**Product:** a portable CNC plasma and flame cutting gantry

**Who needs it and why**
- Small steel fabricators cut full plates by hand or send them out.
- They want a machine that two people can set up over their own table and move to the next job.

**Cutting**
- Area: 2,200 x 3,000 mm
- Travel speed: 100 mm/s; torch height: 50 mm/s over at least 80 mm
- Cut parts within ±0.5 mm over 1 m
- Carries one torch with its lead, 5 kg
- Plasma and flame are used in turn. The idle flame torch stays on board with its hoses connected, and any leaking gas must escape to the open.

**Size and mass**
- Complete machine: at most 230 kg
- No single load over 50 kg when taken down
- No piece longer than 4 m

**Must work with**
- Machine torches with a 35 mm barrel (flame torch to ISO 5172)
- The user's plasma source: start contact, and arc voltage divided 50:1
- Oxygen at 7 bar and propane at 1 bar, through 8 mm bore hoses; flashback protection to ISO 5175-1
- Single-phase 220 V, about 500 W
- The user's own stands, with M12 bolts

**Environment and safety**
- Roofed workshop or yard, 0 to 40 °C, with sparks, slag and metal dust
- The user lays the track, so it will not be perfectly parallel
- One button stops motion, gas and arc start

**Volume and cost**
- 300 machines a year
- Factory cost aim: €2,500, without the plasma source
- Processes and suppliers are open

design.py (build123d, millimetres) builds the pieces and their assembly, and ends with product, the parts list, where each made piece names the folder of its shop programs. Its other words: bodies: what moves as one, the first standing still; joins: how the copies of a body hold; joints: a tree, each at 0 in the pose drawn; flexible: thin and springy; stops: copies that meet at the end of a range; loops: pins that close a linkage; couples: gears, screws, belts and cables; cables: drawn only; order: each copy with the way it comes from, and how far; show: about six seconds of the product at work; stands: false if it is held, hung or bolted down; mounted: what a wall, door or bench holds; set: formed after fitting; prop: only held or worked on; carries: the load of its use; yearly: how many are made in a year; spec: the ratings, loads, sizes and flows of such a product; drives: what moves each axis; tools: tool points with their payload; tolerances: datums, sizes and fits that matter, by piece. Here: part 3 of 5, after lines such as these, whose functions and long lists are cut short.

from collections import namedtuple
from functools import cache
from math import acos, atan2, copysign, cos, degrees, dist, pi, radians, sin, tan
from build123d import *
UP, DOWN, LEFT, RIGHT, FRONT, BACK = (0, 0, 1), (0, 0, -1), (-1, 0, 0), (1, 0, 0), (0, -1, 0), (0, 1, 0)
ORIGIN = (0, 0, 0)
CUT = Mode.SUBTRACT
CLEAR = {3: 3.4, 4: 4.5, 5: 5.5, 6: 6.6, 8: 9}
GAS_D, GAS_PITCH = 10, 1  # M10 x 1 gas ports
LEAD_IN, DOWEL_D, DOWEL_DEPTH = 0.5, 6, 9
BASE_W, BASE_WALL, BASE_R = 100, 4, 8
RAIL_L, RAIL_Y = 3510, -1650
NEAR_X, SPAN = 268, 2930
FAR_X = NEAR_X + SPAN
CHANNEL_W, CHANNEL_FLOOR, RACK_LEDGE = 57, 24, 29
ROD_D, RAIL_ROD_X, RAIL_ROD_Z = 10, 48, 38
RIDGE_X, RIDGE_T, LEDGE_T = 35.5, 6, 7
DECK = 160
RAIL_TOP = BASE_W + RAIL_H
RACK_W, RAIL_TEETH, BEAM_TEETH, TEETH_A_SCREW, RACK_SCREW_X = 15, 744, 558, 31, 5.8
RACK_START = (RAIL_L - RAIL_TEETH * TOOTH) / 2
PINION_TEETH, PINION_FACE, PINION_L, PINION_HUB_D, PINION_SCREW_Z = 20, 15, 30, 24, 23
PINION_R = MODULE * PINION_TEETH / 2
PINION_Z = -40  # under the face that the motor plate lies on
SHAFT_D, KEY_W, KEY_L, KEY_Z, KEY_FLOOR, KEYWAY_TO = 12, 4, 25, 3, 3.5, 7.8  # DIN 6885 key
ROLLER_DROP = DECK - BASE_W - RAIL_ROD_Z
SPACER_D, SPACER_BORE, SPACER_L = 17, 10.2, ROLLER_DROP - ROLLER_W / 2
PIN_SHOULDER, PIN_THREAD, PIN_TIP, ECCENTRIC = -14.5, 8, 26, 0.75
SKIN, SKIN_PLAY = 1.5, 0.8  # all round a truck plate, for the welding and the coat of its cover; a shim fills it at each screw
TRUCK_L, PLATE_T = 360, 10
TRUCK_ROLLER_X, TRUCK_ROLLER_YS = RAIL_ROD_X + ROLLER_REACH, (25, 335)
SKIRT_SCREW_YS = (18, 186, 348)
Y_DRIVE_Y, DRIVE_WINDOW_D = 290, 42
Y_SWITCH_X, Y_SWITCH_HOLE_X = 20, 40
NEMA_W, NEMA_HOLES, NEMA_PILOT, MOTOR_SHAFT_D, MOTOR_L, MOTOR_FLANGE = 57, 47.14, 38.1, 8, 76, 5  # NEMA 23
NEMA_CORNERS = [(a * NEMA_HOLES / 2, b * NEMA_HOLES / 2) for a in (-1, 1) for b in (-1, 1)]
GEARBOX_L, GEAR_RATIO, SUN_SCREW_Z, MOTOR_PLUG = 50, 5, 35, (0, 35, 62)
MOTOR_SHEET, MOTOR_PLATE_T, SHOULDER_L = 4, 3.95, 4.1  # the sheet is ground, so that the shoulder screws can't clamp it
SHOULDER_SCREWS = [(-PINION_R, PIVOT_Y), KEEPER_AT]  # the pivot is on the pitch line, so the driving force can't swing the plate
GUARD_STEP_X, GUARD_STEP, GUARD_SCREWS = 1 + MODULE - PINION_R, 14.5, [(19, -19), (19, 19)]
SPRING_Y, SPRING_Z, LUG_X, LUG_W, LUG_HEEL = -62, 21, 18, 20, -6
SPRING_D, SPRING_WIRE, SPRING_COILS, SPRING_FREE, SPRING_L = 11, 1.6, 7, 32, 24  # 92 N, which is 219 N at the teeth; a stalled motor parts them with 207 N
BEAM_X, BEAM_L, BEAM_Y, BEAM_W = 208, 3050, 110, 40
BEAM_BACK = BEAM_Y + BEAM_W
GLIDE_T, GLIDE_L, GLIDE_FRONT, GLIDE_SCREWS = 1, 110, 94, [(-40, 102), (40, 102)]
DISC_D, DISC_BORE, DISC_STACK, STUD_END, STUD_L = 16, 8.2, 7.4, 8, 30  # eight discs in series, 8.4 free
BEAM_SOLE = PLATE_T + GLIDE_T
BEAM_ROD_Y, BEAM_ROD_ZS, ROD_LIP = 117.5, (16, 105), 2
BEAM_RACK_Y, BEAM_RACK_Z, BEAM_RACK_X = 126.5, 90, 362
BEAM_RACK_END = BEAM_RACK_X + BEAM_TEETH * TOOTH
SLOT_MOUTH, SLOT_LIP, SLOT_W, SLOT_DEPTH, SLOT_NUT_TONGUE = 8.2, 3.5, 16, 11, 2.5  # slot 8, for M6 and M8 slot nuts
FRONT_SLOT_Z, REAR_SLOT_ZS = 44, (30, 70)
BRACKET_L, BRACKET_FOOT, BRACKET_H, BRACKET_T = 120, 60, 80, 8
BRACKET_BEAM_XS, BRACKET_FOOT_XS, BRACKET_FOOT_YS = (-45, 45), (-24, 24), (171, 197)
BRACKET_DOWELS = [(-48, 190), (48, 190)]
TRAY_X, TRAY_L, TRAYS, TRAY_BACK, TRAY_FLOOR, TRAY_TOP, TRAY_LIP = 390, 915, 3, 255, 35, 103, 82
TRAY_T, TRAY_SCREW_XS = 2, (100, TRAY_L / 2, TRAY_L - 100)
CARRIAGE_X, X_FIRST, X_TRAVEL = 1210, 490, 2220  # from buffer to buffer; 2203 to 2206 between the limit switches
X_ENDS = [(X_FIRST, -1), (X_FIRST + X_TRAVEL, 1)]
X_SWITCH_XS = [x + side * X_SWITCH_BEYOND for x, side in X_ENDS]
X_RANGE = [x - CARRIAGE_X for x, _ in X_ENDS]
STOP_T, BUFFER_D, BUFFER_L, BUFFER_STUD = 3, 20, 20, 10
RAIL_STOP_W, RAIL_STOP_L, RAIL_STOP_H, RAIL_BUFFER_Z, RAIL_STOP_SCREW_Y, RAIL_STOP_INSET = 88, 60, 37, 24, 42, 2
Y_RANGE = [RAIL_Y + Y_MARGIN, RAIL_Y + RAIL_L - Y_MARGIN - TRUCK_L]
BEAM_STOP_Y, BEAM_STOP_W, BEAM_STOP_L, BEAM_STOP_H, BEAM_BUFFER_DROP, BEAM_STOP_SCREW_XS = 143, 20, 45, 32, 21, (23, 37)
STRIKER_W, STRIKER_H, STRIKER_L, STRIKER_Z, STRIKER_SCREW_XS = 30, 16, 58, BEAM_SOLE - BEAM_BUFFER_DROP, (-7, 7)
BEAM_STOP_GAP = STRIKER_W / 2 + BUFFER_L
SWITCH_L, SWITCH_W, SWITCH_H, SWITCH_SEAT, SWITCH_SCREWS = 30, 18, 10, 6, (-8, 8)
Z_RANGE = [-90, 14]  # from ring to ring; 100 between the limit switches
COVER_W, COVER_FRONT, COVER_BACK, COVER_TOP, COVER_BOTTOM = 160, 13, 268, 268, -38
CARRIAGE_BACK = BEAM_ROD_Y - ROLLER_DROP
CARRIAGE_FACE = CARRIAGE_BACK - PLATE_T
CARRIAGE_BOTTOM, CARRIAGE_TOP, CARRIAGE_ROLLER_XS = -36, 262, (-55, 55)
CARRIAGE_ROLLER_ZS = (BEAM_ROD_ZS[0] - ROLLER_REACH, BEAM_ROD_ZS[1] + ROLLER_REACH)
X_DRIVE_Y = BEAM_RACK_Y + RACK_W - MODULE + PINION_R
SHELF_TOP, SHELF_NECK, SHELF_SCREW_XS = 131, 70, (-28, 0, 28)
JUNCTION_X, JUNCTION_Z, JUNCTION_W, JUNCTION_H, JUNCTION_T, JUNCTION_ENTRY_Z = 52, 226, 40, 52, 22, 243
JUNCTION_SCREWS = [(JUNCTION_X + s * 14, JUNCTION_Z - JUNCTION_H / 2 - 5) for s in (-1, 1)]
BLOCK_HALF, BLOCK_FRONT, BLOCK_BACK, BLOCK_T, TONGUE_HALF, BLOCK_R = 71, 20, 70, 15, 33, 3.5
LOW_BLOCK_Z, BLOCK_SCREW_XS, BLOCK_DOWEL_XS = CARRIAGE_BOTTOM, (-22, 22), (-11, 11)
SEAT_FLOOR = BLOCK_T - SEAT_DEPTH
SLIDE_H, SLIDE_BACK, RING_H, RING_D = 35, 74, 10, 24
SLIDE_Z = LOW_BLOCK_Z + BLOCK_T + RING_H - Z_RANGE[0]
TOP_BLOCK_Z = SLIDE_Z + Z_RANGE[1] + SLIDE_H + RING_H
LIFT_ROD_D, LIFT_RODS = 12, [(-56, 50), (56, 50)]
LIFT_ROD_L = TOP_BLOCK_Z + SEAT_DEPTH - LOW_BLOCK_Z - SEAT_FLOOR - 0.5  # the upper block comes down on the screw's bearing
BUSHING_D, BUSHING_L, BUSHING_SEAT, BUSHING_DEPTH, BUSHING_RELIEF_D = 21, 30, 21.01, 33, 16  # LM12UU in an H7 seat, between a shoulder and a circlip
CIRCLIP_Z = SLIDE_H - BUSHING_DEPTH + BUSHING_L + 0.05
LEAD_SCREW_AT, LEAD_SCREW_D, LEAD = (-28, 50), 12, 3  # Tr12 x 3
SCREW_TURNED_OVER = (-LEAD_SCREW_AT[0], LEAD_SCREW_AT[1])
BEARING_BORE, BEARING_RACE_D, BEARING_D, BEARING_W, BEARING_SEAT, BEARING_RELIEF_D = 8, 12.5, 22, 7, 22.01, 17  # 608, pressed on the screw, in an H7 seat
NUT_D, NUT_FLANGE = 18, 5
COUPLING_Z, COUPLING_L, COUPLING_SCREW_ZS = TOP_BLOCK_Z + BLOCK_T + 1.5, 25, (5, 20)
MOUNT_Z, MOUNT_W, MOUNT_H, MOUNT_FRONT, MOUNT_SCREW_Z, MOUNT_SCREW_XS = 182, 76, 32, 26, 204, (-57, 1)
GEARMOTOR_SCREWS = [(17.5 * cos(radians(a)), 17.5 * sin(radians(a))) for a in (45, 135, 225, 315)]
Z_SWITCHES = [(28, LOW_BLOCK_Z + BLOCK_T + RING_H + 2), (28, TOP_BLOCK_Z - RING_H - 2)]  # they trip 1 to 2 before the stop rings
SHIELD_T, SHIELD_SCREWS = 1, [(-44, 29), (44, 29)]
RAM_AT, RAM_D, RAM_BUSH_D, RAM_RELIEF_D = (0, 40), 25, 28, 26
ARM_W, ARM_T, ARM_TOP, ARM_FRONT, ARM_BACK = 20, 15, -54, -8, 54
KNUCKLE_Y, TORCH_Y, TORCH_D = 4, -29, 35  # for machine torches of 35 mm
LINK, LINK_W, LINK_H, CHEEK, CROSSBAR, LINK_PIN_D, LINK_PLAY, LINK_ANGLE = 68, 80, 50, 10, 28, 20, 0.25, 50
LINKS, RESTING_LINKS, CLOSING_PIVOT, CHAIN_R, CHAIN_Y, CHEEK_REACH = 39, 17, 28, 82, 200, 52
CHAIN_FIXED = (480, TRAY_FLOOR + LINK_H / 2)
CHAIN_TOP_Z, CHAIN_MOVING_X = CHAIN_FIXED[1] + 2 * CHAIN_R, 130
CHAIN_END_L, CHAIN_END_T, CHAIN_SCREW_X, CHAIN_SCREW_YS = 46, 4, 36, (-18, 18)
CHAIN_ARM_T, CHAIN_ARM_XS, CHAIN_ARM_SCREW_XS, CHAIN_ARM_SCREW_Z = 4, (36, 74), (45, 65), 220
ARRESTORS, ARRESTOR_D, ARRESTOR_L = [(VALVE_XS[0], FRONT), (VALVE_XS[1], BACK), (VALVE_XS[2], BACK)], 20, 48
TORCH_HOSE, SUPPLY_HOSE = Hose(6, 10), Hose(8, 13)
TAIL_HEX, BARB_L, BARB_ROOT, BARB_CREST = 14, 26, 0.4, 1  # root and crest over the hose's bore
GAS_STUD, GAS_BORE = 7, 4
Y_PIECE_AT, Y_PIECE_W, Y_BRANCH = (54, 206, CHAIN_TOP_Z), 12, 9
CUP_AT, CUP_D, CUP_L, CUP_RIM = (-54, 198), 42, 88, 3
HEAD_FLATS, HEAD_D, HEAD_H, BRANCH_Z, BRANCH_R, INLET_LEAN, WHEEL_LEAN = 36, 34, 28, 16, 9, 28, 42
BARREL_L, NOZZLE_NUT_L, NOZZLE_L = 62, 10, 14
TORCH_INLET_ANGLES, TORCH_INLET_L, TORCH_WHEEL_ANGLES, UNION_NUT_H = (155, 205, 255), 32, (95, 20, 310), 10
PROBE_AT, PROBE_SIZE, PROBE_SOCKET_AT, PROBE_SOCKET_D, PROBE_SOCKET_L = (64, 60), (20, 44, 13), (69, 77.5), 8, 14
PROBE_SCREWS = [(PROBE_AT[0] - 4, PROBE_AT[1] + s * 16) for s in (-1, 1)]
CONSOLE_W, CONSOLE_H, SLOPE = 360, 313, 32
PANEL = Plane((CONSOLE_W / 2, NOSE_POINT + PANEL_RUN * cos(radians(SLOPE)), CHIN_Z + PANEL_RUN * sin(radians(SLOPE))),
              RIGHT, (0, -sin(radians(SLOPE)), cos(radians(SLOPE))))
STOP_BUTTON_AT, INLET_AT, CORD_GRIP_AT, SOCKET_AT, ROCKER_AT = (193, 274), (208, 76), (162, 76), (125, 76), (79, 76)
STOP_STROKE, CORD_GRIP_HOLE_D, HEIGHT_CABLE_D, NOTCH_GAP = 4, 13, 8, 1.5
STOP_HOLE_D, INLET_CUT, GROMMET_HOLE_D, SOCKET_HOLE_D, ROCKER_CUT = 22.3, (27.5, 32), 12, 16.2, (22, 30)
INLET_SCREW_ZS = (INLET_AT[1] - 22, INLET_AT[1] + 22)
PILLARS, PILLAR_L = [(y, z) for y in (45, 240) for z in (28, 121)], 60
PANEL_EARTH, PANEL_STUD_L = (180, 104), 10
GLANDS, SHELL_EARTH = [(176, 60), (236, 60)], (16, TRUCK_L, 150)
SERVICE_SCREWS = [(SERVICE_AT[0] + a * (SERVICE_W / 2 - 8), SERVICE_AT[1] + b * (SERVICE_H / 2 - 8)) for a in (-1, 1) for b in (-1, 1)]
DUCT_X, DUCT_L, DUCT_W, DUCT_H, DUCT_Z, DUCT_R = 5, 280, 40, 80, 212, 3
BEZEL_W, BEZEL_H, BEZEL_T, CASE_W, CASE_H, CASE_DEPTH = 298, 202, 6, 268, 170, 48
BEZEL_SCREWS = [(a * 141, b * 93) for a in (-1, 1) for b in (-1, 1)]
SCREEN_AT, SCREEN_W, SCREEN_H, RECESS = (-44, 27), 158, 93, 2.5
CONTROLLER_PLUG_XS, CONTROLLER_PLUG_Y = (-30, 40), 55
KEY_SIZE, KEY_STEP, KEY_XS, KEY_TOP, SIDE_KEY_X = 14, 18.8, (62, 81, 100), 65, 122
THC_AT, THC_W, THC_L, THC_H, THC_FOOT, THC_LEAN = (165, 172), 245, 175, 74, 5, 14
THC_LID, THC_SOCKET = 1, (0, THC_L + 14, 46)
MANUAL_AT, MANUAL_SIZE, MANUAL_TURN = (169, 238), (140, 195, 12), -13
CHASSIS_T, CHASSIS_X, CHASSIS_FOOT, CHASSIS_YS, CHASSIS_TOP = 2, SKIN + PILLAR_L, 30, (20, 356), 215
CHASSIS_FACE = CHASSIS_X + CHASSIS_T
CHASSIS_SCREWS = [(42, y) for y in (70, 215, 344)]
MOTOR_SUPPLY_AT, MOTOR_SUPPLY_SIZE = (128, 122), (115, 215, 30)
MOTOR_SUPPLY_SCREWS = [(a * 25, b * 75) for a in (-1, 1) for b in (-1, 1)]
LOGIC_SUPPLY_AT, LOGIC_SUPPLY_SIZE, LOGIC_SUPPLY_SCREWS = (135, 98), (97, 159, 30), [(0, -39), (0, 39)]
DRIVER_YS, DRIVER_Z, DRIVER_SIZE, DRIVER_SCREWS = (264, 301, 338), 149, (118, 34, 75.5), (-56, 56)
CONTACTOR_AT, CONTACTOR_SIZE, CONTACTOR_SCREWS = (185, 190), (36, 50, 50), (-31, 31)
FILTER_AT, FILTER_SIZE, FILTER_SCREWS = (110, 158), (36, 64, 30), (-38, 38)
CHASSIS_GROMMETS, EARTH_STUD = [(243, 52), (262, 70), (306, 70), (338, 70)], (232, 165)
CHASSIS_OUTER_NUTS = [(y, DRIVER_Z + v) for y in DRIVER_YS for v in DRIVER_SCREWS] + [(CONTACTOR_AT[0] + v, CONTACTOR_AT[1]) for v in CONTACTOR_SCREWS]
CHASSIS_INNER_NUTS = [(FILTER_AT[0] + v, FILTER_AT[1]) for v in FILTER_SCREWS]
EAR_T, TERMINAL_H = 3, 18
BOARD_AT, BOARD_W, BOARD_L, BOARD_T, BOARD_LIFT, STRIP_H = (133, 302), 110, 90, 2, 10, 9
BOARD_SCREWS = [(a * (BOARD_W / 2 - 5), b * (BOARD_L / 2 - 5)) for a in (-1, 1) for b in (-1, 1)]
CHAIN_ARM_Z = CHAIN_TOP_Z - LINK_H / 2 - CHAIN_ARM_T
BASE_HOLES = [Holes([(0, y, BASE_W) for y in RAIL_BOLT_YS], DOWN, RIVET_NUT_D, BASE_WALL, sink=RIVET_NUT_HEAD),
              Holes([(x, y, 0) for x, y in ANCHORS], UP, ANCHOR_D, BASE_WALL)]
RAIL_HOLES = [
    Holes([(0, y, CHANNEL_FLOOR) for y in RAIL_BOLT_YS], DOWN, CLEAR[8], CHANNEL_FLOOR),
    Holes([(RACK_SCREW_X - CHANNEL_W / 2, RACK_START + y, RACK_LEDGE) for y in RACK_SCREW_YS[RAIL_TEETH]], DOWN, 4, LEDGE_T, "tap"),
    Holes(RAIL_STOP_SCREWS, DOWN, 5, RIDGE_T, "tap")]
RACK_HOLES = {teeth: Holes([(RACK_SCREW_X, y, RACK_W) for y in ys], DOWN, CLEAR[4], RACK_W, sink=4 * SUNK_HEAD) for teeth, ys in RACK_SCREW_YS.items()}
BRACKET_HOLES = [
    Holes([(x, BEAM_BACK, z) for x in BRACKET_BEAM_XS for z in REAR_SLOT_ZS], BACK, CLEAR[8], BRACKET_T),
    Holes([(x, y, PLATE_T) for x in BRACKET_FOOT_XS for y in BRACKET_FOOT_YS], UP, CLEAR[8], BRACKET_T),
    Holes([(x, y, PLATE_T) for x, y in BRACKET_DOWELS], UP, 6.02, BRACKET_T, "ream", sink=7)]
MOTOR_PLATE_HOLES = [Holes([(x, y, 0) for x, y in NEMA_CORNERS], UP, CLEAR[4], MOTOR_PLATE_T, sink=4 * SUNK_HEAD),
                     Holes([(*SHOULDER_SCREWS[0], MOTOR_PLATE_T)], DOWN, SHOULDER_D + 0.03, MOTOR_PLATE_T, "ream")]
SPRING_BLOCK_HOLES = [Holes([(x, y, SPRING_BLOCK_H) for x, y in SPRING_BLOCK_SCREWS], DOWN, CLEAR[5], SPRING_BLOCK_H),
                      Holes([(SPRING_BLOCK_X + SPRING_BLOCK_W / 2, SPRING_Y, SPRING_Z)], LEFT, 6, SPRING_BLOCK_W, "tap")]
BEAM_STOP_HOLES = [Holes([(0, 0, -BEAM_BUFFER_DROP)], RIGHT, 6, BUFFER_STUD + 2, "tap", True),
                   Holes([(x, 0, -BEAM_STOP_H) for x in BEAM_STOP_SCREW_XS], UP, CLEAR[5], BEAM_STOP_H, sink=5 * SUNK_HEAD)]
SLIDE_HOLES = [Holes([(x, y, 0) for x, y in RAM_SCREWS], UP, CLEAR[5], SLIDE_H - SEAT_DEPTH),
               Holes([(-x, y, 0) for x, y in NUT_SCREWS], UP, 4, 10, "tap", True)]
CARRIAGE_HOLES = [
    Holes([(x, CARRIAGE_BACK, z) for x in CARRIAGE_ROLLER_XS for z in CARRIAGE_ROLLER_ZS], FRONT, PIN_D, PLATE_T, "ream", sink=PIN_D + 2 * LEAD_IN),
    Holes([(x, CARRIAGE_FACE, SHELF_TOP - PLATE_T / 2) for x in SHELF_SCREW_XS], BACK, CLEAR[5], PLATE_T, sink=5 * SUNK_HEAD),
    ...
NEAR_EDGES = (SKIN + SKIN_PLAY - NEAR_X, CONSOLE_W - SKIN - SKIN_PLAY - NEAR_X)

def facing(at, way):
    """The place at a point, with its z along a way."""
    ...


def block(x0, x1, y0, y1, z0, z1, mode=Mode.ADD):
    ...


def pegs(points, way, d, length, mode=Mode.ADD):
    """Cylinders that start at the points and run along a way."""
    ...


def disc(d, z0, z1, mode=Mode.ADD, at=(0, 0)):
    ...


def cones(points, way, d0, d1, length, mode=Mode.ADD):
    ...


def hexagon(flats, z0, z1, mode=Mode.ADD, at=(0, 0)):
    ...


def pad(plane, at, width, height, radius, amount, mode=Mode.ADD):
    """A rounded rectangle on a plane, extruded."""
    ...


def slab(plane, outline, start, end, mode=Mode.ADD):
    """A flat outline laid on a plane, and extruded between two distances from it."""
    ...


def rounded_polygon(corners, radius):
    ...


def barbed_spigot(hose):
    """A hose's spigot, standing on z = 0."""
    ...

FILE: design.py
def make_flashback_arrestor():
    """Without its sintered element and non-return valve"""
    with BuildPart() as arrestor:
        disc(ARRESTOR_D, 6, ARRESTOR_L)
        chamfer(arrestor.edges().filter_by(GeomType.CIRCLE), 1)
        hexagon(17, 0, 6)
        disc(GAS_D, -GAS_STUD, 0)
        disc(GAS_D, ARRESTOR_L - 10, ARRESTOR_L, CUT)
        disc(GAS_BORE, -GAS_STUD, ARRESTOR_L, CUT)
    return arrestor.part


def torch_branch(angle, length, lean=INLET_LEAN):
    """A place on an inlet or a valve spindle that leans out of the torch's head."""
    return Rot(Z=angle) * Pos(BRANCH_R, 0, BRANCH_Z) * Rot(Y=lean) * Pos(0, 0, length)


def make_flame_torch():
    """Its three gases run in their own tubes from the needle valves to the mixing nozzle; without this inside"""
    nut = -BARREL_L - NOZZLE_NUT_L
    with BuildPart() as inlet:
        disc(GAS_D, 0, TORCH_INLET_L)
        disc(GAS_BORE, TORCH_INLET_L - 12, TORCH_INLET_L, CUT)
    with BuildPart() as valve:
        disc(12, 0, 22)
        hexagon(13, 22, 28)  # gland nut
        disc(5, 28, 34)
        disc(20, 34, 41)  # hand wheel
        with Locations((0, 0, 37.5)), PolarLocations(10.5, 8):
            Cylinder(2, 7, mode=CUT)
    with BuildPart() as torch:
        disc(HEAD_D, 0, HEAD_H)
        fillet(torch.edges().sort_by(Axis.Z)[-1], 6)
        hexagon(HEAD_FLATS, 0, 6)
        disc(TORCH_D, -BARREL_L, 0)
        hexagon(24, nut, -BARREL_L)
        cones([(0, 0, nut)], DOWN, 14, 9, NOZZLE_L)
        disc(1.5, nut - NOZZLE_L, nut, CUT)
        for branch, angles, lean in ((inlet, TORCH_INLET_ANGLES, INLET_LEAN), (valve, TORCH_WHEEL_ANGLES, WHEEL_LEAN)):
            with Locations(*[torch_branch(a, 0, lean) for a in angles]):
                add(branch.part)
    return torch.part


def y_piece_spigots():
    half = Y_PIECE_W / 2
    return [(facing((half, 0, 0), RIGHT), SUPPLY_HOSE), *[(facing((-half, s * Y_BRANCH, 0), LEFT), TORCH_HOSE) for s in (-1, 1)]]


def make_y_piece():
    """Splits the oxygen into preheat and cutting. Its foot takes the pull of the hose in the chain."""
    half, spigots = Y_PIECE_W / 2, [place * barbed_spigot(hose) for place, hose in y_piece_spigots()]
    with BuildPart() as fork:
        block(-half, half, -Y_BRANCH - 5, Y_BRANCH + 5, -half, half)
        block(-half, half, -half, half, -LINK_H / 2, 0)
        disc(4, -LINK_H / 2, 10 - LINK_H / 2, CUT)
        pegs([ORIGIN], RIGHT, SUPPLY_HOSE.bore - 2, half, CUT)
        pegs([(0, s * Y_BRANCH, 0) for s in (-1, 1)], LEFT, GAS_BORE, half, CUT)
        block(-3, 3, -Y_BRANCH - 2.5, Y_BRANCH + 2.5, -3.5, 3.5, CUT)
        add(spigots)
    return fork.part


# ---------------------------------------------------------------- Bought electrics

def keypad_outline():
    return rounded_polygon([(51, -85), (137, -85), (137, 80), (51, 80)], 4)


def function_pad_outline():
    return rounded_polygon([(-126, -62), (-88, -62), (-88, -85), (43, -85), (43, -37), (-126, -37)], 4)


def make_controller():
    floor = BEZEL_T - RECESS
    with BuildPart() as controller:
        pad(Plane.XY, (0, 0), BEZEL_W, BEZEL_H, 4, BEZEL_T)
        chamfer(controller.edges().group_by(Axis.Z)[-1], 1)
        pad(Plane.XY, (0, 0), CASE_W, CASE_H, 4, -CASE_DEPTH)
        pad(Plane.XY.offset(floor), SCREEN_AT, SCREEN_W, SCREEN_H, 1, RECESS, CUT)
        for outline in (keypad_outline(), function_pad_outline()):
            slab(Plane.XY, outline, floor, BEZEL_T, CUT)
        pad(Plane.XY.offset(BEZEL_T), (-92, 84), 68, 11, 2, -0.6, CUT)  # recess for the name plate
        disc(19, 1, BEZEL_T, CUT, (-107, -80))
        block(-113.5, -100.5, -83, -77, -9, 1, CUT)  # USB A socket
        pegs([(x, y, 0) for x, y in BEZEL_SCREWS], UP, CLEAR[4], BEZEL_T, CUT)
        pegs([(x, y, floor) for x, y in BEZEL_SCREWS], UP, 8.5, RECESS, CUT)
        for x in CONTROLLER_PLUG_XS:  # D-sub sockets
            pad(Plane.XY.offset(-CASE_DEPTH), (x, CONTROLLER_PLUG_Y), 42, 12, 3, -8)
    return controller.part


def make_screen():
    with BuildPart() as screen:
        pad(Plane.XY, SCREEN_AT, SCREEN_W, SCREEN_H, 1, 1)
    return screen.part


def make_keypad():
    with BuildPart() as keypad:
        slab(Plane.XY, keypad_outline(), 0, 1)
    return keypad.part


def make_function_pad():
    with BuildPart() as keypad:
        slab(Plane.XY, function_pad_outline(), 0, 1)
    return keypad.part


def make_square_key():
    with BuildPart() as key:
        pad(Plane.XY, (0, 0), KEY_SIZE, KEY_SIZE, 2, 1.5)
    return key.part


def make_round_key():
    with BuildPart() as key:
        disc(17, 0, 1.5)
    return key.part


def make_height_controller():
    top = THC_FOOT + THC_H
    with BuildPart() as case:
        with BuildSketch(Plane.YZ):
            Polygon((0, THC_FOOT), (THC_L, THC_FOOT), (THC_L, top), (THC_H * tan(radians(THC_LEAN)), top), align=None)
        extrude(amount=THC_W / 2, both=True)
        fillet(case.edges().filter_by(Axis.Y), 2)
        pegs([(s * (THC_W / 2 - 18), y, 0) for s in (-1, 1) for y in (18, THC_L - 18)], UP, 16, THC_FOOT)
        pegs([THC_SOCKET], FRONT, 24, THC_SOCKET[1] - THC_L)  # keyed socket of 16 poles
    return case.part


def make_height_lid():
    front = THC_H * tan(radians(THC_LEAN))
    with BuildPart() as lid:
        pad(Plane.XY, (0, (front + THC_L) / 2), THC_W - 4, THC_L - front, 1, THC_LID)
    return lid.part

def make_height_panel():
    with BuildPart() as panel:
        pad(Plane.XY, (0, 0), THC_W - 5, THC_H - 2, 2, 1)
        pegs([(-106, y, 1) for y in (22, 10, -2, -14)], UP, 4, 1)  # lamps
        with BuildSketch(Plane.XY.offset(1)):  # up and down keys
            for y, turn in ((18, 90), (-6, -90)):
                with Locations((92, y)):
                    RegularPolygon(6, 3, rotation=turn)
            with Locations((24, -26)):
                RectangleRounded(12, 9, 2)
        extrude(amount=1)
    return panel.part


def make_height_display():
    with BuildPart() as display:
        pad(Plane.XY, (0, 0), 42, 22, 1, 1)
        for x in (-13, 0, 13):
            pad(Plane.XY.offset(1), (x, 0), 10, 17, 1, -0.4, CUT)
    return display.part


def make_height_knob():
    with BuildPart() as knob:
        disc(17, 0, 3)
        cones([(0, 0, 3)], UP, 15, 13, 12)
        block(-0.5, 0.5, 0, 7, 14.4, 15, CUT)
    return knob.part


def make_manual():
    with BuildPart() as manual:
        pad(Plane.XY, (0, 0), *MANUAL_SIZE[:2], 3, MANUAL_SIZE[2])
    return manual.part


def make_stop_button():
    """The collar and threaded neck; the contact block is behind it."""
    with BuildPart() as collar:
        disc(29, 0, 9)
        chamfer(collar.edges().sort_by(Axis.Z)[-1], 1.5)
        disc(22, -14, 0)
        disc(16.1, -8, 9, CUT)
    return collar.part


def make_stop_mushroom():
    with BuildPart() as mushroom:
        disc(40, 9 + STOP_STROKE, 26)
        fillet(mushroom.edges().sort_by(Axis.Z)[-1], 4)
        disc(16, -3, 9 + STOP_STROKE)
        disc(24, 25.4, 26, CUT)
    return mushroom.part


def make_stop_contacts():
    with BuildPart() as contacts:
        pad(Plane.XY.offset(-SKIN), (0, 0), 30, 36, 3, -42)
        disc(22, -15, 0, CUT)
    return contacts.part


def make_mains_inlet():
    """IEC 60320 C14 with a fuse drawer; x runs up the wall."""
    ears = [(z - INLET_AT[1], 0) for z in INLET_SCREW_ZS]
    flange = rounded_polygon([(-30, 0), (-18, -16), (18, -16), (30, 0), (18, 16), (-18, 16)], 5)
    with BuildPart() as inlet:
        slab(Plane.XY, flange, 0, 3)
        pad(Plane.XY, (0, 0), INLET_CUT[1] - 0.4, INLET_CUT[0] - 0.4, 2, -22)
        with BuildSketch(Plane.XY.offset(3)):
            Polygon((-12.2, -4), (12.2, -4), (12.2, 7), (7, 12), (-7, 12), (-12.2, 7), align=None)
        extrude(amount=-16, mode=CUT)
        for x, y in ((-7, 2), (0, 6), (7, 2)):
            block(x - 1, x + 1, y - 2, y + 2, -13, 0)
        block(-11, 11, -12.5, -6.5, 2.4, 3, CUT)
        pegs([(x, y, 0) for x, y in ears], UP, CLEAR[3], 3, CUT)
    return inlet.part


def make_mains_switch():
    width, height = ROCKER_CUT
    with BuildPart() as switch:
        pad(Plane.XY, (0, 0), height + 3, width + 4, 1.5, 2.5)
        block(0.1 - height / 2, height / 2 - 0.1, 0.1 - width / 2, width / 2 - 0.1, -24, 0)
        block(-height / 2 - 0.4, height / 2 + 0.4, -6, 6, -SKIN - 2, -SKIN - 0.05)  # snap catches
    return switch.part


def make_rocker():
    with BuildPart() as rocker:
        with BuildSketch(Plane.XZ):
            Polygon((-12, 2.5), (12, 2.5), (12, 9), (0, 4.5), (-12, 3.5), align=None)
        extrude(amount=9, both=True)
    return rocker.part


def make_plasma_socket():
    """GX16, four poles."""
    with BuildPart() as socket:
        disc(19, 0, 2)
        disc(16, -10, 8)
        disc(12.5, 1, 8, CUT)
        pegs([(a * 2.5, b * 2.5, 1) for a in (-1, 1) for b in (-1, 1)], UP, 2, 6)
    return socket.part


def make_limit_switch():
    with BuildPart() as switch:
        pad(Plane.XY, (0, 0), SWITCH_L, SWITCH_W, 1.5, SWITCH_H)
        pegs([(x, 0, 0) for x in SWITCH_SCREWS], UP, CLEAR[3], SWITCH_H, CUT)
        pegs([(x, 0, SWITCH_SEAT) for x in SWITCH_SCREWS], UP, 6.2, SWITCH_H, CUT)
    return switch.part


def make_supply(size, screws, thread):
    """An enclosed power supply, with its terminal strip on a step at the +y end."""
    width, length, height = size
    with BuildPart() as supply:
        pad(Plane.XY, (0, 0), width, length, 1, height)
        block(-width / 2, width / 2, length / 2 - 14, length / 2, TERMINAL_H, height, CUT)
        pegs([(x, y, 0) for x, y in screws], UP, thread, 6, CUT)
    return supply.part


def make_stepper_driver():
    length, width, height = DRIVER_SIZE
    with BuildPart() as driver:
        block(-length / 2 - 2, length / 2 + 2, -width / 2, width / 2, 0, EAR_T)
        block(9 - length / 2, length / 2 - 9, -width / 2, width / 2, 0, height)
        block(-44, -12, -5, 5, height, height + 10)  # signal plug
        block(8, 44, -5, 5, height, height + 10)  # supply and motor plug
        pegs([(x, 0, 0) for x in DRIVER_SCREWS], UP, CLEAR[4], EAR_T, CUT)
    return driver.part


def eared_box(size, ears):
    with BuildPart() as unit:
        pad(Plane.XY, (0, 0), *size[:2], 2, size[2])
        for at in ears:
            pad(Plane.XY, at, 16, 16, 3, EAR_T)
            disc(CLEAR[4], 0, EAR_T, CUT, at)
    return unit.part


def make_contactor():
    return eared_box(CONTACTOR_SIZE, [(0, y) for y in CONTACTOR_SCREWS])


def make_mains_filter():
    return eared_box(FILTER_SIZE, [(0, y) for y in FILTER_SCREWS])


def make_plate_probe():
    with BuildPart() as probe:
        pad(Plane.XY, PROBE_AT, *PROBE_SIZE[:2], 1.5, PROBE_SIZE[2])
        pegs([(x, y, 0) for x, y in PROBE_SCREWS], UP, CLEAR[3], SWITCH_SEAT, CUT)
        pegs([(x, y, SWITCH_SEAT) for x, y in PROBE_SCREWS], UP, 6.2, PROBE_SIZE[2], CUT)
    return probe.part


def make_probe_socket():
    """Takes the 4 mm plug of the lead from the plasma torch's cap."""
    with BuildPart() as socket:
        disc(11, 0, 2)
        disc(PROBE_SOCKET_D, -PROBE_SOCKET_L, 0)
        disc(4, 2 - PROBE_SOCKET_L, 2, CUT)
    return socket.part


def make_junction_box():
    with BuildPart() as box:
        pad(Plane.XY, (JUNCTION_X, JUNCTION_Z), JUNCTION_W, JUNCTION_H, 3, JUNCTION_T)
        for at in JUNCTION_SCREWS:
            pad(Plane.XY, at, 10, 14, 2, EAR_T)
            disc(CLEAR[3], 0, EAR_T, CUT, at)
    return box.part


# ---------------------------------------------------------------- Where each copy stands, and the steps that bring it there

GANTRY = Pos(0, 0, DECK)
CARRIAGE = Pos(CARRIAGE_X, 0, DECK)
NEAR_TRUCK, FAR_TRUCK = Pos(NEAR_X, 0, DECK), Pos(FAR_X, 0, DECK)
Y_DRIVE, X_DRIVE = Pos(0, Y_DRIVE_Y, PLATE_T), CARRIAGE * Pos(0, X_DRIVE_Y, SHELF_TOP) * Rot(Z=90)
STOWED_TORCH = Pos(*CUP_AT, COVER_TOP + CUP_RIM)
PLACES, BODIES, JOINS, COUPLES = {}, {"rails": []}, [], []
JOINTS = [
    {"name": "Y", "type": "slide", "on": "rails", "moves": "gantry", "at": [NEAR_X, TRUCK_L / 2, DECK - ROLLER_DROP], "axis": BACK, "range": Y_RANGE},
    {"name": "X", "type": "slide", "on": "gantry", "moves": "carriage", "at": [CARRIAGE_X, BEAM_ROD_Y, DECK + sum(BEAM_ROD_ZS) / 2], "axis": RIGHT, "range": X_RANGE},
    {"name": "Z", "type": "slide", "on": "carriage", "moves": "ram", "at": [CARRIAGE_X, RAM_AT[1], DECK + SLIDE_Z], "axis": UP, "range": Z_RANGE}]


def fit(body, piece, *places):
    """Stands copies of a piece on a body, and gives their names."""
    known = PLACES.setdefault(piece, [])
    names = [f"{piece}-{len(known) + i + 1}" for i in range(len(places))]
    known += places
    BODIES.setdefault(body, []).extend(names)
    return names


def way_of(frame, way):
    return [round(v, 6) for v in (frame * Pos(way)).position - frame.position]


def put(names, way, travel):
    return {"put": names, "from": list(way), "travel": travel}


def put_at(body, piece, frame, points, way, travel=30):
    """The step that brings copies to points of a frame, each with its z along the way it comes from."""
    return put(fit(body, piece, *[frame * facing(p, way) for p in points]), way_of(frame, way), travel)


def group(name, steps, way, travel):
    return [{"group": name, "steps": steps}, put(["@" + name], way, travel)]


def join(names, others, kind):
    JOINS.extend([name, other, kind] for name, other in zip(names, others * len(names)))


def spindle(name, on, place, drive, **couple):
    """A body that turns about a place's z, driven by another joint."""
    JOINTS.append({"name": name, "type": "hinge", "on": on, "moves": name, "at": list(place.position), "axis": way_of(place, UP)})
    COUPLES.append({"follows": name, "drive": drive, **couple})


def fit_ferrule(holder, spigot, hose):
    """The step that crimps a hose on the spigot at a place."""
    ferrule = fit("carriage", "Ferrule" if hose == TORCH_HOSE else "Supply ferrule", spigot)
    join(ferrule, holder, "crimp")
    return put(ferrule, way_of(spigot, UP), BARB_L)


def fit_rack(body, piece, place, teeth):
    rack = fit(body, piece, place)
    return rack, [put(rack, UP, 40), put_at(body, "Rack screw", place, RACK_HOLES[teeth].mouths, UP, 40)]


def fit_rail(x):
    """Gives the rods, the rack and the steps."""
    frame = Pos(x, RAIL_Y, BASE_W)
    base, rail = fit("rails", "Base tube", Pos(x, RAIL_Y, 0)), fit("rails", "Rail", frame)
    rods = fit("rails", "Rail rod", *[frame * facing((s * RAIL_ROD_X, 0, RAIL_ROD_Z), BACK) for s in (-1, 1)])
    join(rods, rail, "crimp")  # the rods are laid between the open lips, which are then rolled shut
    rack, rack_steps = fit_rack("rails", "Rail rack", frame * Pos(-CHANNEL_W / 2, RACK_START, RACK_LEDGE), RAIL_TEETH)
    bolts = put_at("rails", "Rail bolt", frame, RAIL_HOLES[0].mouths, UP, 80)
    nuts = put_at("rails", "Rivet nut", Pos(x, RAIL_Y, 0), BASE_HOLES[0].mouths, UP)
    join(nuts["put"], base, "stake")
    return rods, rack, [put(base, UP, 20), nuts, put(rail, UP, 20), put(rods[:1], LEFT, 20), put(rods[1:], RIGHT, 20), bolts, *rack_steps]


def fit_rollers(label, body, axis, seats):
    """Four rollers on their pins. A seat is a place on the plate's roller side, the rod it runs on, and whether its pin is eccentric."""
    spacers, rollers, pins, washers, nuts = [], [], [], [], []
    for i, (place, rod, eccentric) in enumerate(seats):
        name, centre = f"{label} roller {i + 1}", place * Pos(ECCENTRIC * eccentric, 0, -ROLLER_DROP)
        spacers += fit(body, "Roller spacer", place * Pos(0, 0, -SPACER_L))
        rollers.append(fit(body, "Roller race", centre) + fit(name, "Roller", centre))
        pins += fit(body, "Eccentric pin" if eccentric else "Roller pin", place)
        washers += fit(body, "Roller washer", place * Pos(0, 0, PLATE_T))
        nuts += fit(body, "Roller nut", place * Pos(0, 0, PLATE_T + 2))
        spindle(name, body, centre, axis, between=[rollers[-1][1], rod], friction=True)
    out, back = way_of(seats[0][0], DOWN), way_of(seats[0][0], UP)
    steps = [step for i, (pin, roller, spacer) in enumerate(zip(pins, rollers, spacers))
             for step in group(f"{label} roller {i + 1}", [{"put": [pin]}, put(roller, back, 60), put([spacer], back, 50)], out, 40)]
    return steps + [put(washers, back, 20), put(nuts, back, 20)]


def fit_switches(body, places):
    way = way_of(places[0], UP)
    return [put(fit(body, "Limit switch", *places), way, 20),
            put(fit(body, "Switch screw", *[p * Pos(x, 0, SWITCH_SEAT) for p in places for x in SWITCH_SCREWS]), way, 25)]


def fit_guard(body, drive):
    return [put(fit(body, "Pinion guard", drive * Pos(0, 0, -PLATE_T) * Rot(X=180)), DOWN, 20),
            put_at(body, "Guard screw", drive, [(x, y, 0) for x, y in GUARD_SCREWS], UP)]


def fit_truck(label, frame, piece, rods, liner=0):
    plate, bracket = fit("gantry", piece, frame), frame * Pos(0, liner)
    seats = [(frame * Pos(s * TRUCK_ROLLER_X, y) * Rot(Z=90), rod, s > 0) for s, rod in zip((-1, 1), rods) for y in TRUCK_ROLLER_YS]
    dowels = put_at("gantry", "Dowel", bracket, [(x, y, PLATE_T - DOWEL_DEPTH) for x, y in BRACKET_DOWELS], UP)
    join(dowels["put"], plate, "press")
    return [{"put": plate}, *fit_guard("gantry", frame * Y_DRIVE),
            *fit_rollers(label, "gantry", "Y", seats), dowels, put(fit("gantry", "Beam bracket", bracket), UP, 20),
            put_at("gantry", "Bracket screw", bracket * Pos(0, 0, BRACKET_T), BRACKET_HOLES[1].mouths, UP),
            put(fit("gantry", "Beam pad", frame * Pos(0, 0, PLATE_T)), UP, 90), put_at("gantry", "Cover screw", frame, [(x, y, BEAM_SOLE) for x, y in GLIDE_SCREWS], UP)]


def fit_near_truck(rods):
    supply = GANTRY * Pos(*MOTOR_SUPPLY_AT, PLATE_T)
    steps = [*fit_truck("near", NEAR_TRUCK, "Near truck plate", rods),
             *fit_switches("gantry", [NEAR_TRUCK * Plane((Y_SWITCH_X, y, 0), BACK, DOWN).location for y in TRUCK_ROLLER_YS]),
             put(fit("gantry", "Motor supply", supply), UP, 20),
             put_at("gantry", "Motor supply screw", supply, [(x, y, -PLATE_T) for x, y in MOTOR_SUPPLY_SCREWS], DOWN)]
    return group("near truck", steps, FRONT, TRUCK_L - RAIL_Y + 20)


def fit_drive(label, body, axis, frame, along, rack):
    """A sprung drive, a distance along its rack."""
    pinion_body, rotor_body = f"{label} pinion", f"{label} rotor"
    up, down, away = way_of(frame, UP), way_of(frame, DOWN), way_of(frame, RIGHT)
    phase = Rot(Z=degrees(along / PINION_R) % (360 / PINION_TEETH))
    box, wheel = frame * Pos(0, 0, MOTOR_PLATE_T), frame * Pos(0, 0, PINION_Z) * phase
    sun_place = box * Rot(Z=180)
    motor = sun_place * Pos(0, 0, GEARBOX_L)
    case, output, sun = fit(body, "Gearbox case", box), fit(pinion_body, "Gearbox output", box * phase), fit(rotor_body, "Gearbox sun", sun_place)
    stator, rotor, pinion = fit(body, "Stepper stator", motor), fit(rotor_body, "Stepper rotor", motor), fit(pinion_body, "Pinion", wheel)
    forward = sum(way_of(frame, BACK))
    spindle(pinion_body, body, box, axis, ratio=forward * degrees(1 / PINION_R), between=pinion + rack)
    spindle(rotor_body, body, motor, pinion_body, ratio=GEAR_RATIO, between=sun + output, unit=True)
    steps = [{"put": case + output + sun}, put(stator + rotor, up, 30),
             put_at(body, "Motor screw", motor, [(x, y, MOTOR_FLANGE) for x, y in NEMA_CORNERS], UP, 90),
             put_at(rotor_body, "Set screw", sun_place, [(3.5 + 5, 0, SUN_SCREW_Z)], RIGHT),
             put(fit(body, "Motor plate", frame), down, 80),
             put_at(body, "Gearbox screw", frame, MOTOR_PLATE_HOLES[0].mouths, DOWN),
             put(fit(pinion_body, "Shaft key", wheel), way_of(wheel, RIGHT), 15), put(pinion, down, 40),
             put_at(pinion_body, "Set screw", wheel, [(KEY_FLOOR + KEY_W + 5, 0, PINION_SCREW_Z)], RIGHT, 15)]
    spring = frame * Pos(LUG_X, SPRING_Y, SPRING_Z)
    tensioner = [{"put": fit(body, "Spring screw", spring * facing((SPRING_L + 1.6, 0, 0), RIGHT))},
                 put(fit(body, "Spring washer", spring * facing((SPRING_L, 0, 0), RIGHT)), way_of(frame, LEFT), 75),
                 put(fit(body, "Mesh spring", spring * facing(ORIGIN, RIGHT)), way_of(frame, LEFT), 75)]
    return [put(fit(body, "Spring block", frame), up, 20), put_at(body, "Spring block screw", frame, SPRING_BLOCK_HOLES[0].mouths, UP, 45),
            *group(f"{label} drive", steps, up, 60),
            put_at(body, "Shoulder screw", frame, [(x, y, 0) for x, y in SHOULDER_SCREWS], UP),
            put(fit(body, "Jam nut", frame * facing(SPRING_BLOCK_HOLES[1].mouths[0], RIGHT)), up, 25), *group(f"{label} tensioner", tensioner, away, 55)]


def fit_lifter(plate_face):
    """The lifter is built between its two blocks, and screwed to the carriage plate from behind."""
    lower_place, upper_place = CARRIAGE * Pos(0, 0, LOW_BLOCK_Z), CARRIAGE * Pos(0, 0, TOP_BLOCK_Z + BLOCK_T) * Rot(Y=180)
    slide_place, axis = CARRIAGE * Pos(0, 0, SLIDE_Z + SLIDE_H) * Rot(Y=180), CARRIAGE * Pos(*LEAD_SCREW_AT)

    def bearing(place):
        at = place * Pos(0, 0, BLOCK_T - BEARING_W)
        return fit("carriage", "Bearing outer ring", at) + fit("lead screw", "Bearing inner ring", at)

    def rod_screws(place):
        return [put_at("carriage", "Rod screw", place, [(x + copysign(LIFT_ROD_D / 2 + 8, x), y, BLOCK_T / 2)], (copysign(1, x), 0, 0), 15) for x, y in LIFT_RODS]

    def rings(z):
        return put_at("carriage", "Stop ring", CARRIAGE, [(x, y, z) for x, y in LIFT_RODS], UP, LIFT_ROD_L)

    lower, upper, slide = fit("carriage", "Lower block", lower_place), fit("carriage", "Upper block", upper_place), fit("ram", "Slide block", slide_place)
    low_bearing, top_bearing = bearing(lower_place * Pos(*LEAD_SCREW_AT)), bearing(upper_place * Pos(*SCREW_TURNED_OVER))
    bush = put_at("carriage", "Ram bush", lower_place, [(*RAM_AT, SEAT_FLOOR)], UP)
    rods = put_at("carriage", "Lifter rod", lower_place, [(x, y, SEAT_FLOOR) for x, y in LIFT_RODS], UP)
    bushings = put_at("ram", "Ball bushing", slide_place, [(x, y, SLIDE_H - BUSHING_DEPTH) for x, y in LIFT_RODS], UP, 40)
    circlips = put_at("ram", "Circlip", slide_place, [(x, y, CIRCLIP_Z) for x, y in LIFT_RODS], UP, 15)
    nut, screw = fit("ram", "Lead nut", axis * Pos(0, 0, SLIDE_Z + SLIDE_H)), fit("lead screw", "Lead screw", axis)
    low_rings, top_rings = rings(LOW_BLOCK_Z + BLOCK_T), rings(TOP_BLOCK_Z - RING_H)
    join(bush["put"], lower, "press")
    join([low_bearing[1], top_bearing[1]], screw, "press")
    join(circlips["put"], slide, "snap")
    join(low_rings["put"] + top_rings["put"], rods["put"], "press")
    spindle("lead screw", "carriage", axis, "Z", ratio=-360 / LEAD, between=screw + nut, unit=True)
    slide_steps = [{"put": slide}, bushings, circlips, put(nut + screw, UP, 160), put_at("ram", "Nut screw", slide_place * Pos(0, 0, -NUT_FLANGE), SLIDE_HOLES[1].mouths, DOWN),
                   put(low_bearing, DOWN, 20), put(top_bearing, UP, 40),
                   put(fit("ram", "Ram", CARRIAGE * Pos(*RAM_AT, ARM_TOP)), DOWN, 30), put_at("ram", "Ram screw", slide_place, SLIDE_HOLES[0].mouths, DOWN, 50)]
    shield = lower_place * Pos(0, 0, -SHIELD_T)
    shield_steps = [{"put": fit("carriage", "Heat shield", shield)}, put_at("carriage", "Probe socket", shield, [(*PROBE_SOCKET_AT, 0)], DOWN),
                    put(fit("carriage", "Probe socket nut", shield * Pos(*PROBE_SOCKET_AT, SHIELD_T)), UP, 20)]
    steps = [{"put": lower}, bush, rods, *rod_screws(lower_place), low_rings, *group("slide", slide_steps, UP, 220), top_rings,
             put(upper, UP, 50), *rod_screws(upper_place), *group("heat shield", shield_steps, DOWN, 40),
             put_at("carriage", "Cover screw", lower_place, [(x, y, -SHIELD_T) for x, y in SHIELD_SCREWS], DOWN)]
    motor, coupling = axis * Pos(0, 0, MOUNT_Z + STOP_T), axis * Pos(0, 0, COUPLING_Z)
    motor_steps = [{"put": fit("carriage", "Motor mount", CARRIAGE)},
                   put(fit("carriage", "Lifter motor", motor) + fit("lead screw", "Lifter motor shaft", motor), UP, 40),
                   put_at("carriage", "Small screw", axis, [(x, y, MOUNT_Z) for x, y in GEARMOTOR_SCREWS], DOWN)]
    dowels = put_at("carriage", "Dowel", lower_place, [(x, plate_face + DOWEL_DEPTH, BLOCK_T / 2) for x in BLOCK_DOWEL_XS], FRONT)
    join(dowels["put"], ["Carriage plate-1"], "press")
    return [dowels, *group("lifter", steps, FRONT, 30),
            put_at("carriage", "Block screw", CARRIAGE, [(x, CARRIAGE_BACK, z + BLOCK_T / 2) for x in BLOCK_SCREW_XS for z in (LOW_BLOCK_Z, TOP_BLOCK_Z)], BACK),
            put(fit("lead screw", "Coupling", coupling), UP, 20), *group("lifter motor", motor_steps, UP, 110),
            put_at("carriage", "Mount screw", CARRIAGE, [(x, plate_face - STOP_T, MOUNT_SCREW_Z) for x in MOUNT_SCREW_XS], FRONT),
            put_at("lead screw", "Set screw", coupling, [(3.5 + 5, 0, z) for z in COUPLING_SCREW_ZS], RIGHT, 15)]


def fit_carriage(rods):
    face = CARRIAGE * Plane.XZ.offset(-CARRIAGE_FACE).location
    seats = [(CARRIAGE * Plane((x, CARRIAGE_BACK, z), RIGHT, FRONT).location, rod, z < BEAM_ROD_ZS[0])
             for z, rod in zip(CARRIAGE_ROLLER_ZS, rods) for x in CARRIAGE_ROLLER_XS]
    steps = [{"put": fit("carriage", "Carriage plate", CARRIAGE)}, *fit_rollers("carriage", "carriage", "X", seats),
             put(fit("carriage", "Drive shelf", CARRIAGE), BACK, 60), put_at("carriage", "Shelf screw", CARRIAGE, CARRIAGE_HOLES[1].mouths, FRONT),
             *fit_guard("carriage", X_DRIVE), put(fit("carriage", "Striker", CARRIAGE), BACK, 60),
             put_at("carriage", "Block screw", CARRIAGE, [(x, CARRIAGE_FACE, STRIKER_Z) for x in STRIKER_SCREW_XS], FRONT),
             *fit_switches("carriage", [face * Pos(at) for at in Z_SWITCHES]), put(fit("carriage", "Plate probe", face), FRONT, 20),
             put_at("carriage", "Switch screw", face, [(x, z, SWITCH_SEAT) for x, z in PROBE_SCREWS], UP), *fit_lifter(CARRIAGE_FACE),
             put(fit("carriage", "Junction box", face), FRONT, 20), put_at("carriage", "Small screw", face, [(x, z, EAR_T) for x, z in JUNCTION_SCREWS], UP)]
    return group("carriage", steps, LEFT, CARRIAGE_X)


def fit_beam():
    """Beam, rack, carriage and stops are built aside. Gives the rack and the steps."""
    beam = fit("gantry", "Beam", GANTRY)
    rods = fit("gantry", "Beam rod", *[GANTRY * facing((BEAM_X, BEAM_ROD_Y, z), RIGHT) for z in BEAM_ROD_ZS])
    join(rods, beam, "crimp")  # rolled in as on the rails
    rack, rack_steps = fit_rack("gantry", "Beam rack", GANTRY * Pos(BEAM_RACK_END, BEAM_RACK_Y, BEAM_RACK_Z) * Rot(Z=90), BEAM_TEETH)
    tray_screws = [(TRAY_X + TRAY_L * i + x, REAR_SLOT_ZS[1]) for i in range(TRAYS) for x in TRAY_SCREW_XS]
    beam_screws = [(truck + x, z) for truck in (NEAR_X, FAR_X) for x in BRACKET_BEAM_XS for z in REAR_SLOT_ZS]
    nuts = sorted([(at, "Tray nut") for at in tray_screws] + [(at, "Beam nut") for at in beam_screws])
    nut_steps = [put(fit("gantry", piece, GANTRY * Plane((x, BEAM_BACK - SLOT_LIP, z), RIGHT, BACK).location), RIGHT, BEAM_X + BEAM_L + 20 - x) for (x, z), piece in nuts]
    steps = [{"put": beam}, put(rods[:1], DOWN, 20), put(rods[1:], UP, 20), *rack_steps, *nut_steps, *fit_carriage(rods),
             *fit_switches("gantry", [GANTRY * Plane((x, BEAM_STOP_Y, BEAM_SOLE), RIGHT, DOWN).location for x in X_SWITCH_XS])]
    for x, side in X_ENDS:
        stop = GANTRY * Pos(x + side * BEAM_STOP_GAP, BEAM_STOP_Y, BEAM_SOLE) * Rot(Z=90 - 90 * side)
        steps += [put(fit("gantry", "Beam stop", stop), DOWN, 20), put_at("gantry", "Beam stop screw", stop, BEAM_STOP_HOLES[1].mouths, DOWN, 50),
                  put_at("gantry", "Buffer", stop, BEAM_STOP_HOLES[0].mouths, LEFT, 15)]

    def on_bracket(piece, truck, y):
        return put_at("gantry", piece, truck, [(x, BEAM_BACK + y, z) for x in BRACKET_BEAM_XS for z in REAR_SLOT_ZS], BACK)

    return rack, [*group("beam", steps, UP, 120), on_bracket("Beam screw", NEAR_TRUCK, BRACKET_T),
                   put(fit("gantry", "Bracket liner", FAR_TRUCK * Pos(0, BEAM_BACK + GLIDE_T)), UP, 90), on_bracket("Beam stud", FAR_TRUCK, SLOT_NUT_TONGUE - SLOT_LIP),
                   on_bracket("Disc springs", FAR_TRUCK, GLIDE_T + BRACKET_T), on_bracket("Stud nut", FAR_TRUCK, GLIDE_T + BRACKET_T + DISC_STACK),
                   *[put(fit("gantry", "Chain tray", GANTRY * Pos(TRAY_X + TRAY_L * i, 0)), BACK, 120) for i in range(TRAYS)],
                   put_at("gantry", "Tray screw", GANTRY, [(x, BEAM_BACK + TRAY_T, z) for x, z in tray_screws], BACK)]


def fit_rail_stops():
    steps = []
    for y, turn in ((RAIL_STOP_INSET, 0), (RAIL_L - RAIL_STOP_INSET, 180)):
        for x in (NEAR_X, FAR_X):
            stop = Pos(x, RAIL_Y + y, RAIL_TOP) * Rot(Z=turn)
            steps += [put(fit("rails", "Rail stop", stop), UP, 20),
                      put_at("rails", "Stop screw", stop, [(s * RIDGE_X, RAIL_STOP_SCREW_Y, STOP_T) for s in (-1, 1)], UP),
                      put_at("rails", "Buffer", stop, [(0, STOP_T, RAIL_BUFFER_Z)], BACK, 15),
                      put_at("rails", "Buffer nut", stop, [(0, 0, RAIL_BUFFER_Z)], FRONT, 15)]
    return steps


@cache
def chain_pivots(travel=0):
    """The chain's pivots (x, z) with the carriage moved by a travel: along the tray, round a half circle, and back to the carriage."""
    x0, z0 = CHAIN_FIXED

    def on_path(s, bend):
        angle = (s - (bend - x0)) / CHAIN_R
        if angle <= 0:
            return x0 + s, z0
        if angle <= pi:
            return bend + CHAIN_R * sin(angle), z0 + CHAIN_R * (1 - cos(angle))
        return bend - (angle - pi) * CHAIN_R, CHAIN_TOP_Z

    bend = x0 + LINKS * LINK / 2
    for _ in range(10):
        pivots, s = [CHAIN_FIXED], 0
        for _ in range(LINKS):
            for _ in range(10):
                s += LINK - dist(on_path(s, bend), pivots[-1])
            pivots.append(on_path(s, bend))
        bend += (CARRIAGE_X + travel + CHAIN_MOVING_X - pivots[-1][0]) / 2
    return pivots


def chain_headings(travel=0):
    pivots = chain_pivots(travel)
    return [degrees(atan2(abs(b[1] - a[1]), b[0] - a[0])) for a, b in zip(pivots, pivots[1:])]


def chain_angles(travel=0):
    """How far the chain is bent at each pivot."""
    headings = [0, *chain_headings(travel), 180]
    return [b - a for a, b in zip(headings, headings[1:])]


def link_body(i):
    """The first links never leave the tray."""
    return "gantry" if i < RESTING_LINKS else "carriage" if i == LINKS else f"link {i + 1}"


def pivot_point(i):
    x, z = chain_pivots()[i]
    return [x, CHAIN_Y, DECK + z]

def fit_chain():
    fixed, moving = Pos(pivot_point(0)), Pos(pivot_point(LINKS))
    screws = [(-CHAIN_SCREW_X, y, CHAIN_END_T - LINK_H / 2) for y in CHAIN_SCREW_YS]
    links = [fit("gantry", "Fixed chain end", fixed),
             *[fit(link_body(i), "Chain link", Pos(pivot_point(i)) * Rot(Y=-heading)) for i, heading in enumerate(chain_headings())],
             fit("carriage", "Moving chain end", moving)]
    for i, angle in enumerate(chain_angles()):
        links[i] += fit(link_body(i - 1), "Chain pin", *[Pos(pivot_point(i)) * facing((0, s * LINK_W / 2, 0), (0, s, 0)) for s in (-1, 1)])
        hinge = {"name": f"chain {i}", "type": "hinge", "at": pivot_point(i), "range": [-angle, LINK_ANGLE - angle], "limp": True}
        if RESTING_LINKS <= i < CLOSING_PIVOT:
            JOINTS.append({**hinge, "on": link_body(i - 1), "moves": link_body(i), "axis": FRONT})
        elif i > CLOSING_PIVOT:
            JOINTS.append({**hinge, "on": link_body(i), "moves": link_body(i - 1), "axis": BACK})
    fork_place = CARRIAGE * Pos(Y_PIECE_AT)
    fork = fit("carriage", "Y piece", fork_place)
    arm = [{"put": fit("carriage", "Chain arm", CARRIAGE)},
           *group("oxygen fork", [{"put": fork}, *[fit_ferrule(fork, fork_place * place, hose) for place, hose in y_piece_spigots()]], UP, 50),
           put_at("carriage", "Black screw", CARRIAGE, [(*Y_PIECE_AT[:2], CHAIN_ARM_Z)], DOWN)]
    return [*group("chain arm", arm, UP, 120),
            put_at("carriage", "Mount screw", CARRIAGE, [(x, CARRIAGE_BACK + CHAIN_ARM_T, CHAIN_ARM_SCREW_Z) for x in CHAIN_ARM_SCREW_XS], BACK),
            *[{"put": link, "in_place": "threaded"} for link in links],
            put_at("gantry", "Chain bolt", fixed, screws, UP),
            put_at("gantry", "Chain nut", fixed, [(x, y, -LINK_H / 2 - TRAY_T) for x, y, _ in screws], DOWN, 15),
            put_at("carriage", "Chain bolt", moving, screws, UP),
            put_at("carriage", "Chain nut", moving, [(x, y, -LINK_H / 2 - CHAIN_ARM_T) for x, y, _ in screws], DOWN, 15)]


def on_chassis(at, face=CHASSIS_FACE, way=RIGHT):
    """A place on the electronics plate; its x points down and, on the inner face, its y backward."""
    return GANTRY * Plane((face, *at), DOWN, way).location


def fit_electrics():
    board, supply, contactor = GANTRY * Pos(*BOARD_AT, PLATE_T + BOARD_LIFT), on_chassis(LOGIC_SUPPLY_AT), on_chassis(CONTACTOR_AT)
    mains_filter, drivers = on_chassis(FILTER_AT, CHASSIS_X, LEFT), [on_chassis((y, DRIVER_Z)) for y in DRIVER_YS]
    plate = fit("gantry", "Electronics plate", GANTRY)
    clinch = [put_at("gantry", "Clinch nut", GANTRY, [(CHASSIS_X, y, z) for y, z in CHASSIS_OUTER_NUTS], LEFT, 10),
              put_at("gantry", "Clinch nut", GANTRY, [(CHASSIS_FACE, y, z) for y, z in CHASSIS_INNER_NUTS], RIGHT, 10)]
    join(clinch[0]["put"] + clinch[1]["put"], plate, "press")
    steps = [{"put": plate}, *clinch, put_at("gantry", "Plate grommet", GANTRY, [(CHASSIS_FACE, y, z) for y, z in CHASSIS_GROMMETS], RIGHT),
             put_at("gantry", "Pillar", GANTRY, [(CHASSIS_X, y, z) for y, z in PILLARS], LEFT),
             put_at("gantry", "Cover screw", GANTRY, [(CHASSIS_FACE, y, z) for y, z in PILLARS], RIGHT),
             put_at("gantry", "Earth screw", GANTRY, [(CHASSIS_FACE, *EARTH_STUD)], RIGHT),
             put_at("gantry", "Earth nut", GANTRY, [(CHASSIS_X, *EARTH_STUD)], LEFT),
             put(fit("gantry", "Logic supply", supply), RIGHT, 20),
             put_at("gantry", "Board screw", supply, [(x, y, -CHASSIS_T) for x, y in LOGIC_SUPPLY_SCREWS], DOWN),
             put(fit("gantry", "Mains filter", mains_filter), LEFT, 40),
             put_at("gantry", "Cover screw", mains_filter, [(0, y, EAR_T) for y in FILTER_SCREWS], UP),
             put(fit("gantry", "Contactor", contactor) + fit("gantry", "Stepper driver", *drivers), RIGHT, 40),
             put_at("gantry", "Cover screw", contactor, [(0, y, EAR_T) for y in CONTACTOR_SCREWS], UP),
             *[put_at("gantry", "Cover screw", driver, [(x, 0, EAR_T) for x in DRIVER_SCREWS], UP) for driver in drivers]]
    return [put_at("gantry", "Board spacer", board, [(x, y, -BOARD_LIFT) for x, y in BOARD_SCREWS], UP),
            put(fit("gantry", "Relay board", board), UP, 30),
            put_at("gantry", "Board screw", board, [(x, y, BOARD_T) for x, y in BOARD_SCREWS], UP),
            *group("electronics", steps, UP, 220),
            put_at("gantry", "Stop screw", GANTRY, [(x, y, PLATE_T + CHASSIS_T) for x, y in CHASSIS_SCREWS], UP, 25)]


def on_wall(at, x=0):
    """A place on the console's outer wall; its x points up."""
    return GANTRY * Plane((x, *at), UP, LEFT).location


def fit_skirt(truck, edge, ys):
    """Shims and screws a cover's side to one edge of a truck plate."""
    out = copysign(1, edge)
    shims = fit("gantry", "Skirt shim", *[truck * Pos(min(edge, edge + out * SKIN_PLAY), y, PLATE_T / 2) for y in ys])
    return [put(shims, DOWN, 12), put_at("gantry", "Cover screw", truck, [(edge + out * (SKIN_PLAY + SKIN), y, PLATE_T / 2) for y in ys], (out, 0, 0), 15)]


def fit_connector_panel():
    outside = GANTRY * Pos(-SKIN, 0)
    panel, rocker = fit("gantry", "Connector panel", outside), on_wall(ROCKER_AT, -SKIN)
    switch = fit("gantry", "Mains switch", rocker) + fit("gantry", "Rocker", rocker)
    grip, earth = put_at("gantry", "Cord grip", outside, [(0, *CORD_GRIP_AT)], LEFT), fit("gantry", "Panel stud", outside * facing((0, *PANEL_EARTH), RIGHT))
    join(switch[:1] + grip["put"], panel, "snap")
    join(earth, panel, "press")
    steps = [{"put": panel}, put(earth, LEFT, 20), put_at("gantry", "Earth nut", GANTRY, [(0, *PANEL_EARTH)], RIGHT), put(switch, LEFT, 40), grip,
             put(fit("gantry", "Mains inlet", on_wall(INLET_AT, -SKIN)), LEFT, 40),
             put_at("gantry", "Inlet screw", outside, [(-3, INLET_AT[0], z) for z in INLET_SCREW_ZS], LEFT),
             put_at("gantry", "Inlet nut", GANTRY, [(0, INLET_AT[0], z) for z in INLET_SCREW_ZS], RIGHT),
             put(fit("gantry", "Plasma socket", on_wall(SOCKET_AT, -SKIN)), LEFT, 30), put_at("gantry", "Socket nut", GANTRY, [(0, *SOCKET_AT)], RIGHT)]
    return [*group("connector panel", steps, LEFT, 60), put_at("gantry", "Cover screw", outside, [(0, y, z) for y, z in PILLARS], LEFT, 15)]


def fit_console():
    hood, outer = fit("gantry", "Console hood", GANTRY), fit("gantry", "Console outer side", GANTRY)
    inner = fit("gantry", "Console inner side", GANTRY * Pos(CONSOLE_W - SKIN, 0))
    duct = fit("gantry", "Hose duct", GANTRY * Pos(DUCT_X, TRUCK_L + DUCT_W / 2, DUCT_Z))
    join(outer + inner + duct, hood, "weld")  # TIG; the corner seams are ground flush
    panel, button = GANTRY * PANEL.location, on_wall(STOP_BUTTON_AT)
    clinch = [put_at("gantry", "Clinch nut", panel, [(x, y, -SKIN) for x, y in BEZEL_SCREWS], DOWN, 10),
              put_at("gantry", "Clinch nut", GANTRY, [(x, TRUCK_L - SKIN, z) for x, z in SERVICE_SCREWS], FRONT, 10)]
    join(clinch[0]["put"] + clinch[1]["put"], hood, "press")
    stop = fit("gantry", "Stop button", button) + fit("mushroom", "Stop mushroom", button)
    JOINTS.append({"name": "stop", "type": "slide", "on": "gantry", "moves": "mushroom", "at": list(button.position), "axis": RIGHT,
                   "range": [0, STOP_STROKE], "holds_by": stop})
    steps = [{"put": hood}, *clinch, put(outer, LEFT, 20), put(inner, RIGHT, 20), put(duct, BACK, 60),
             put(stop, LEFT, 30), put(fit("gantry", "Stop contacts", button), RIGHT, 30),
             put_at("gantry", "Earth screw", GANTRY, [SHELL_EARTH], BACK), put_at("gantry", "Earth nut", GANTRY * Pos(0, -SKIN), [SHELL_EARTH], FRONT),
             put_at("gantry", "Gland", GANTRY, [(CONSOLE_W, y, z) for y, z in GLANDS], RIGHT),
             put_at("gantry", "Gland nut", GANTRY, [(CONSOLE_W - SKIN, y, z) for y, z in GLANDS], LEFT)]
    return [*group("console", steps, UP, 240),
            *[step for edge in NEAR_EDGES for step in fit_skirt(NEAR_TRUCK, edge, SKIRT_SCREW_YS)],
            *fit_connector_panel(),
            put(fit("gantry", "Service cover", GANTRY * Pos(0, TRUCK_L + SKIN)), BACK, 30),
            put_at("gantry", "Cover screw", GANTRY, [(x, TRUCK_L + SKIN, z) for x, z in SERVICE_SCREWS], BACK)]
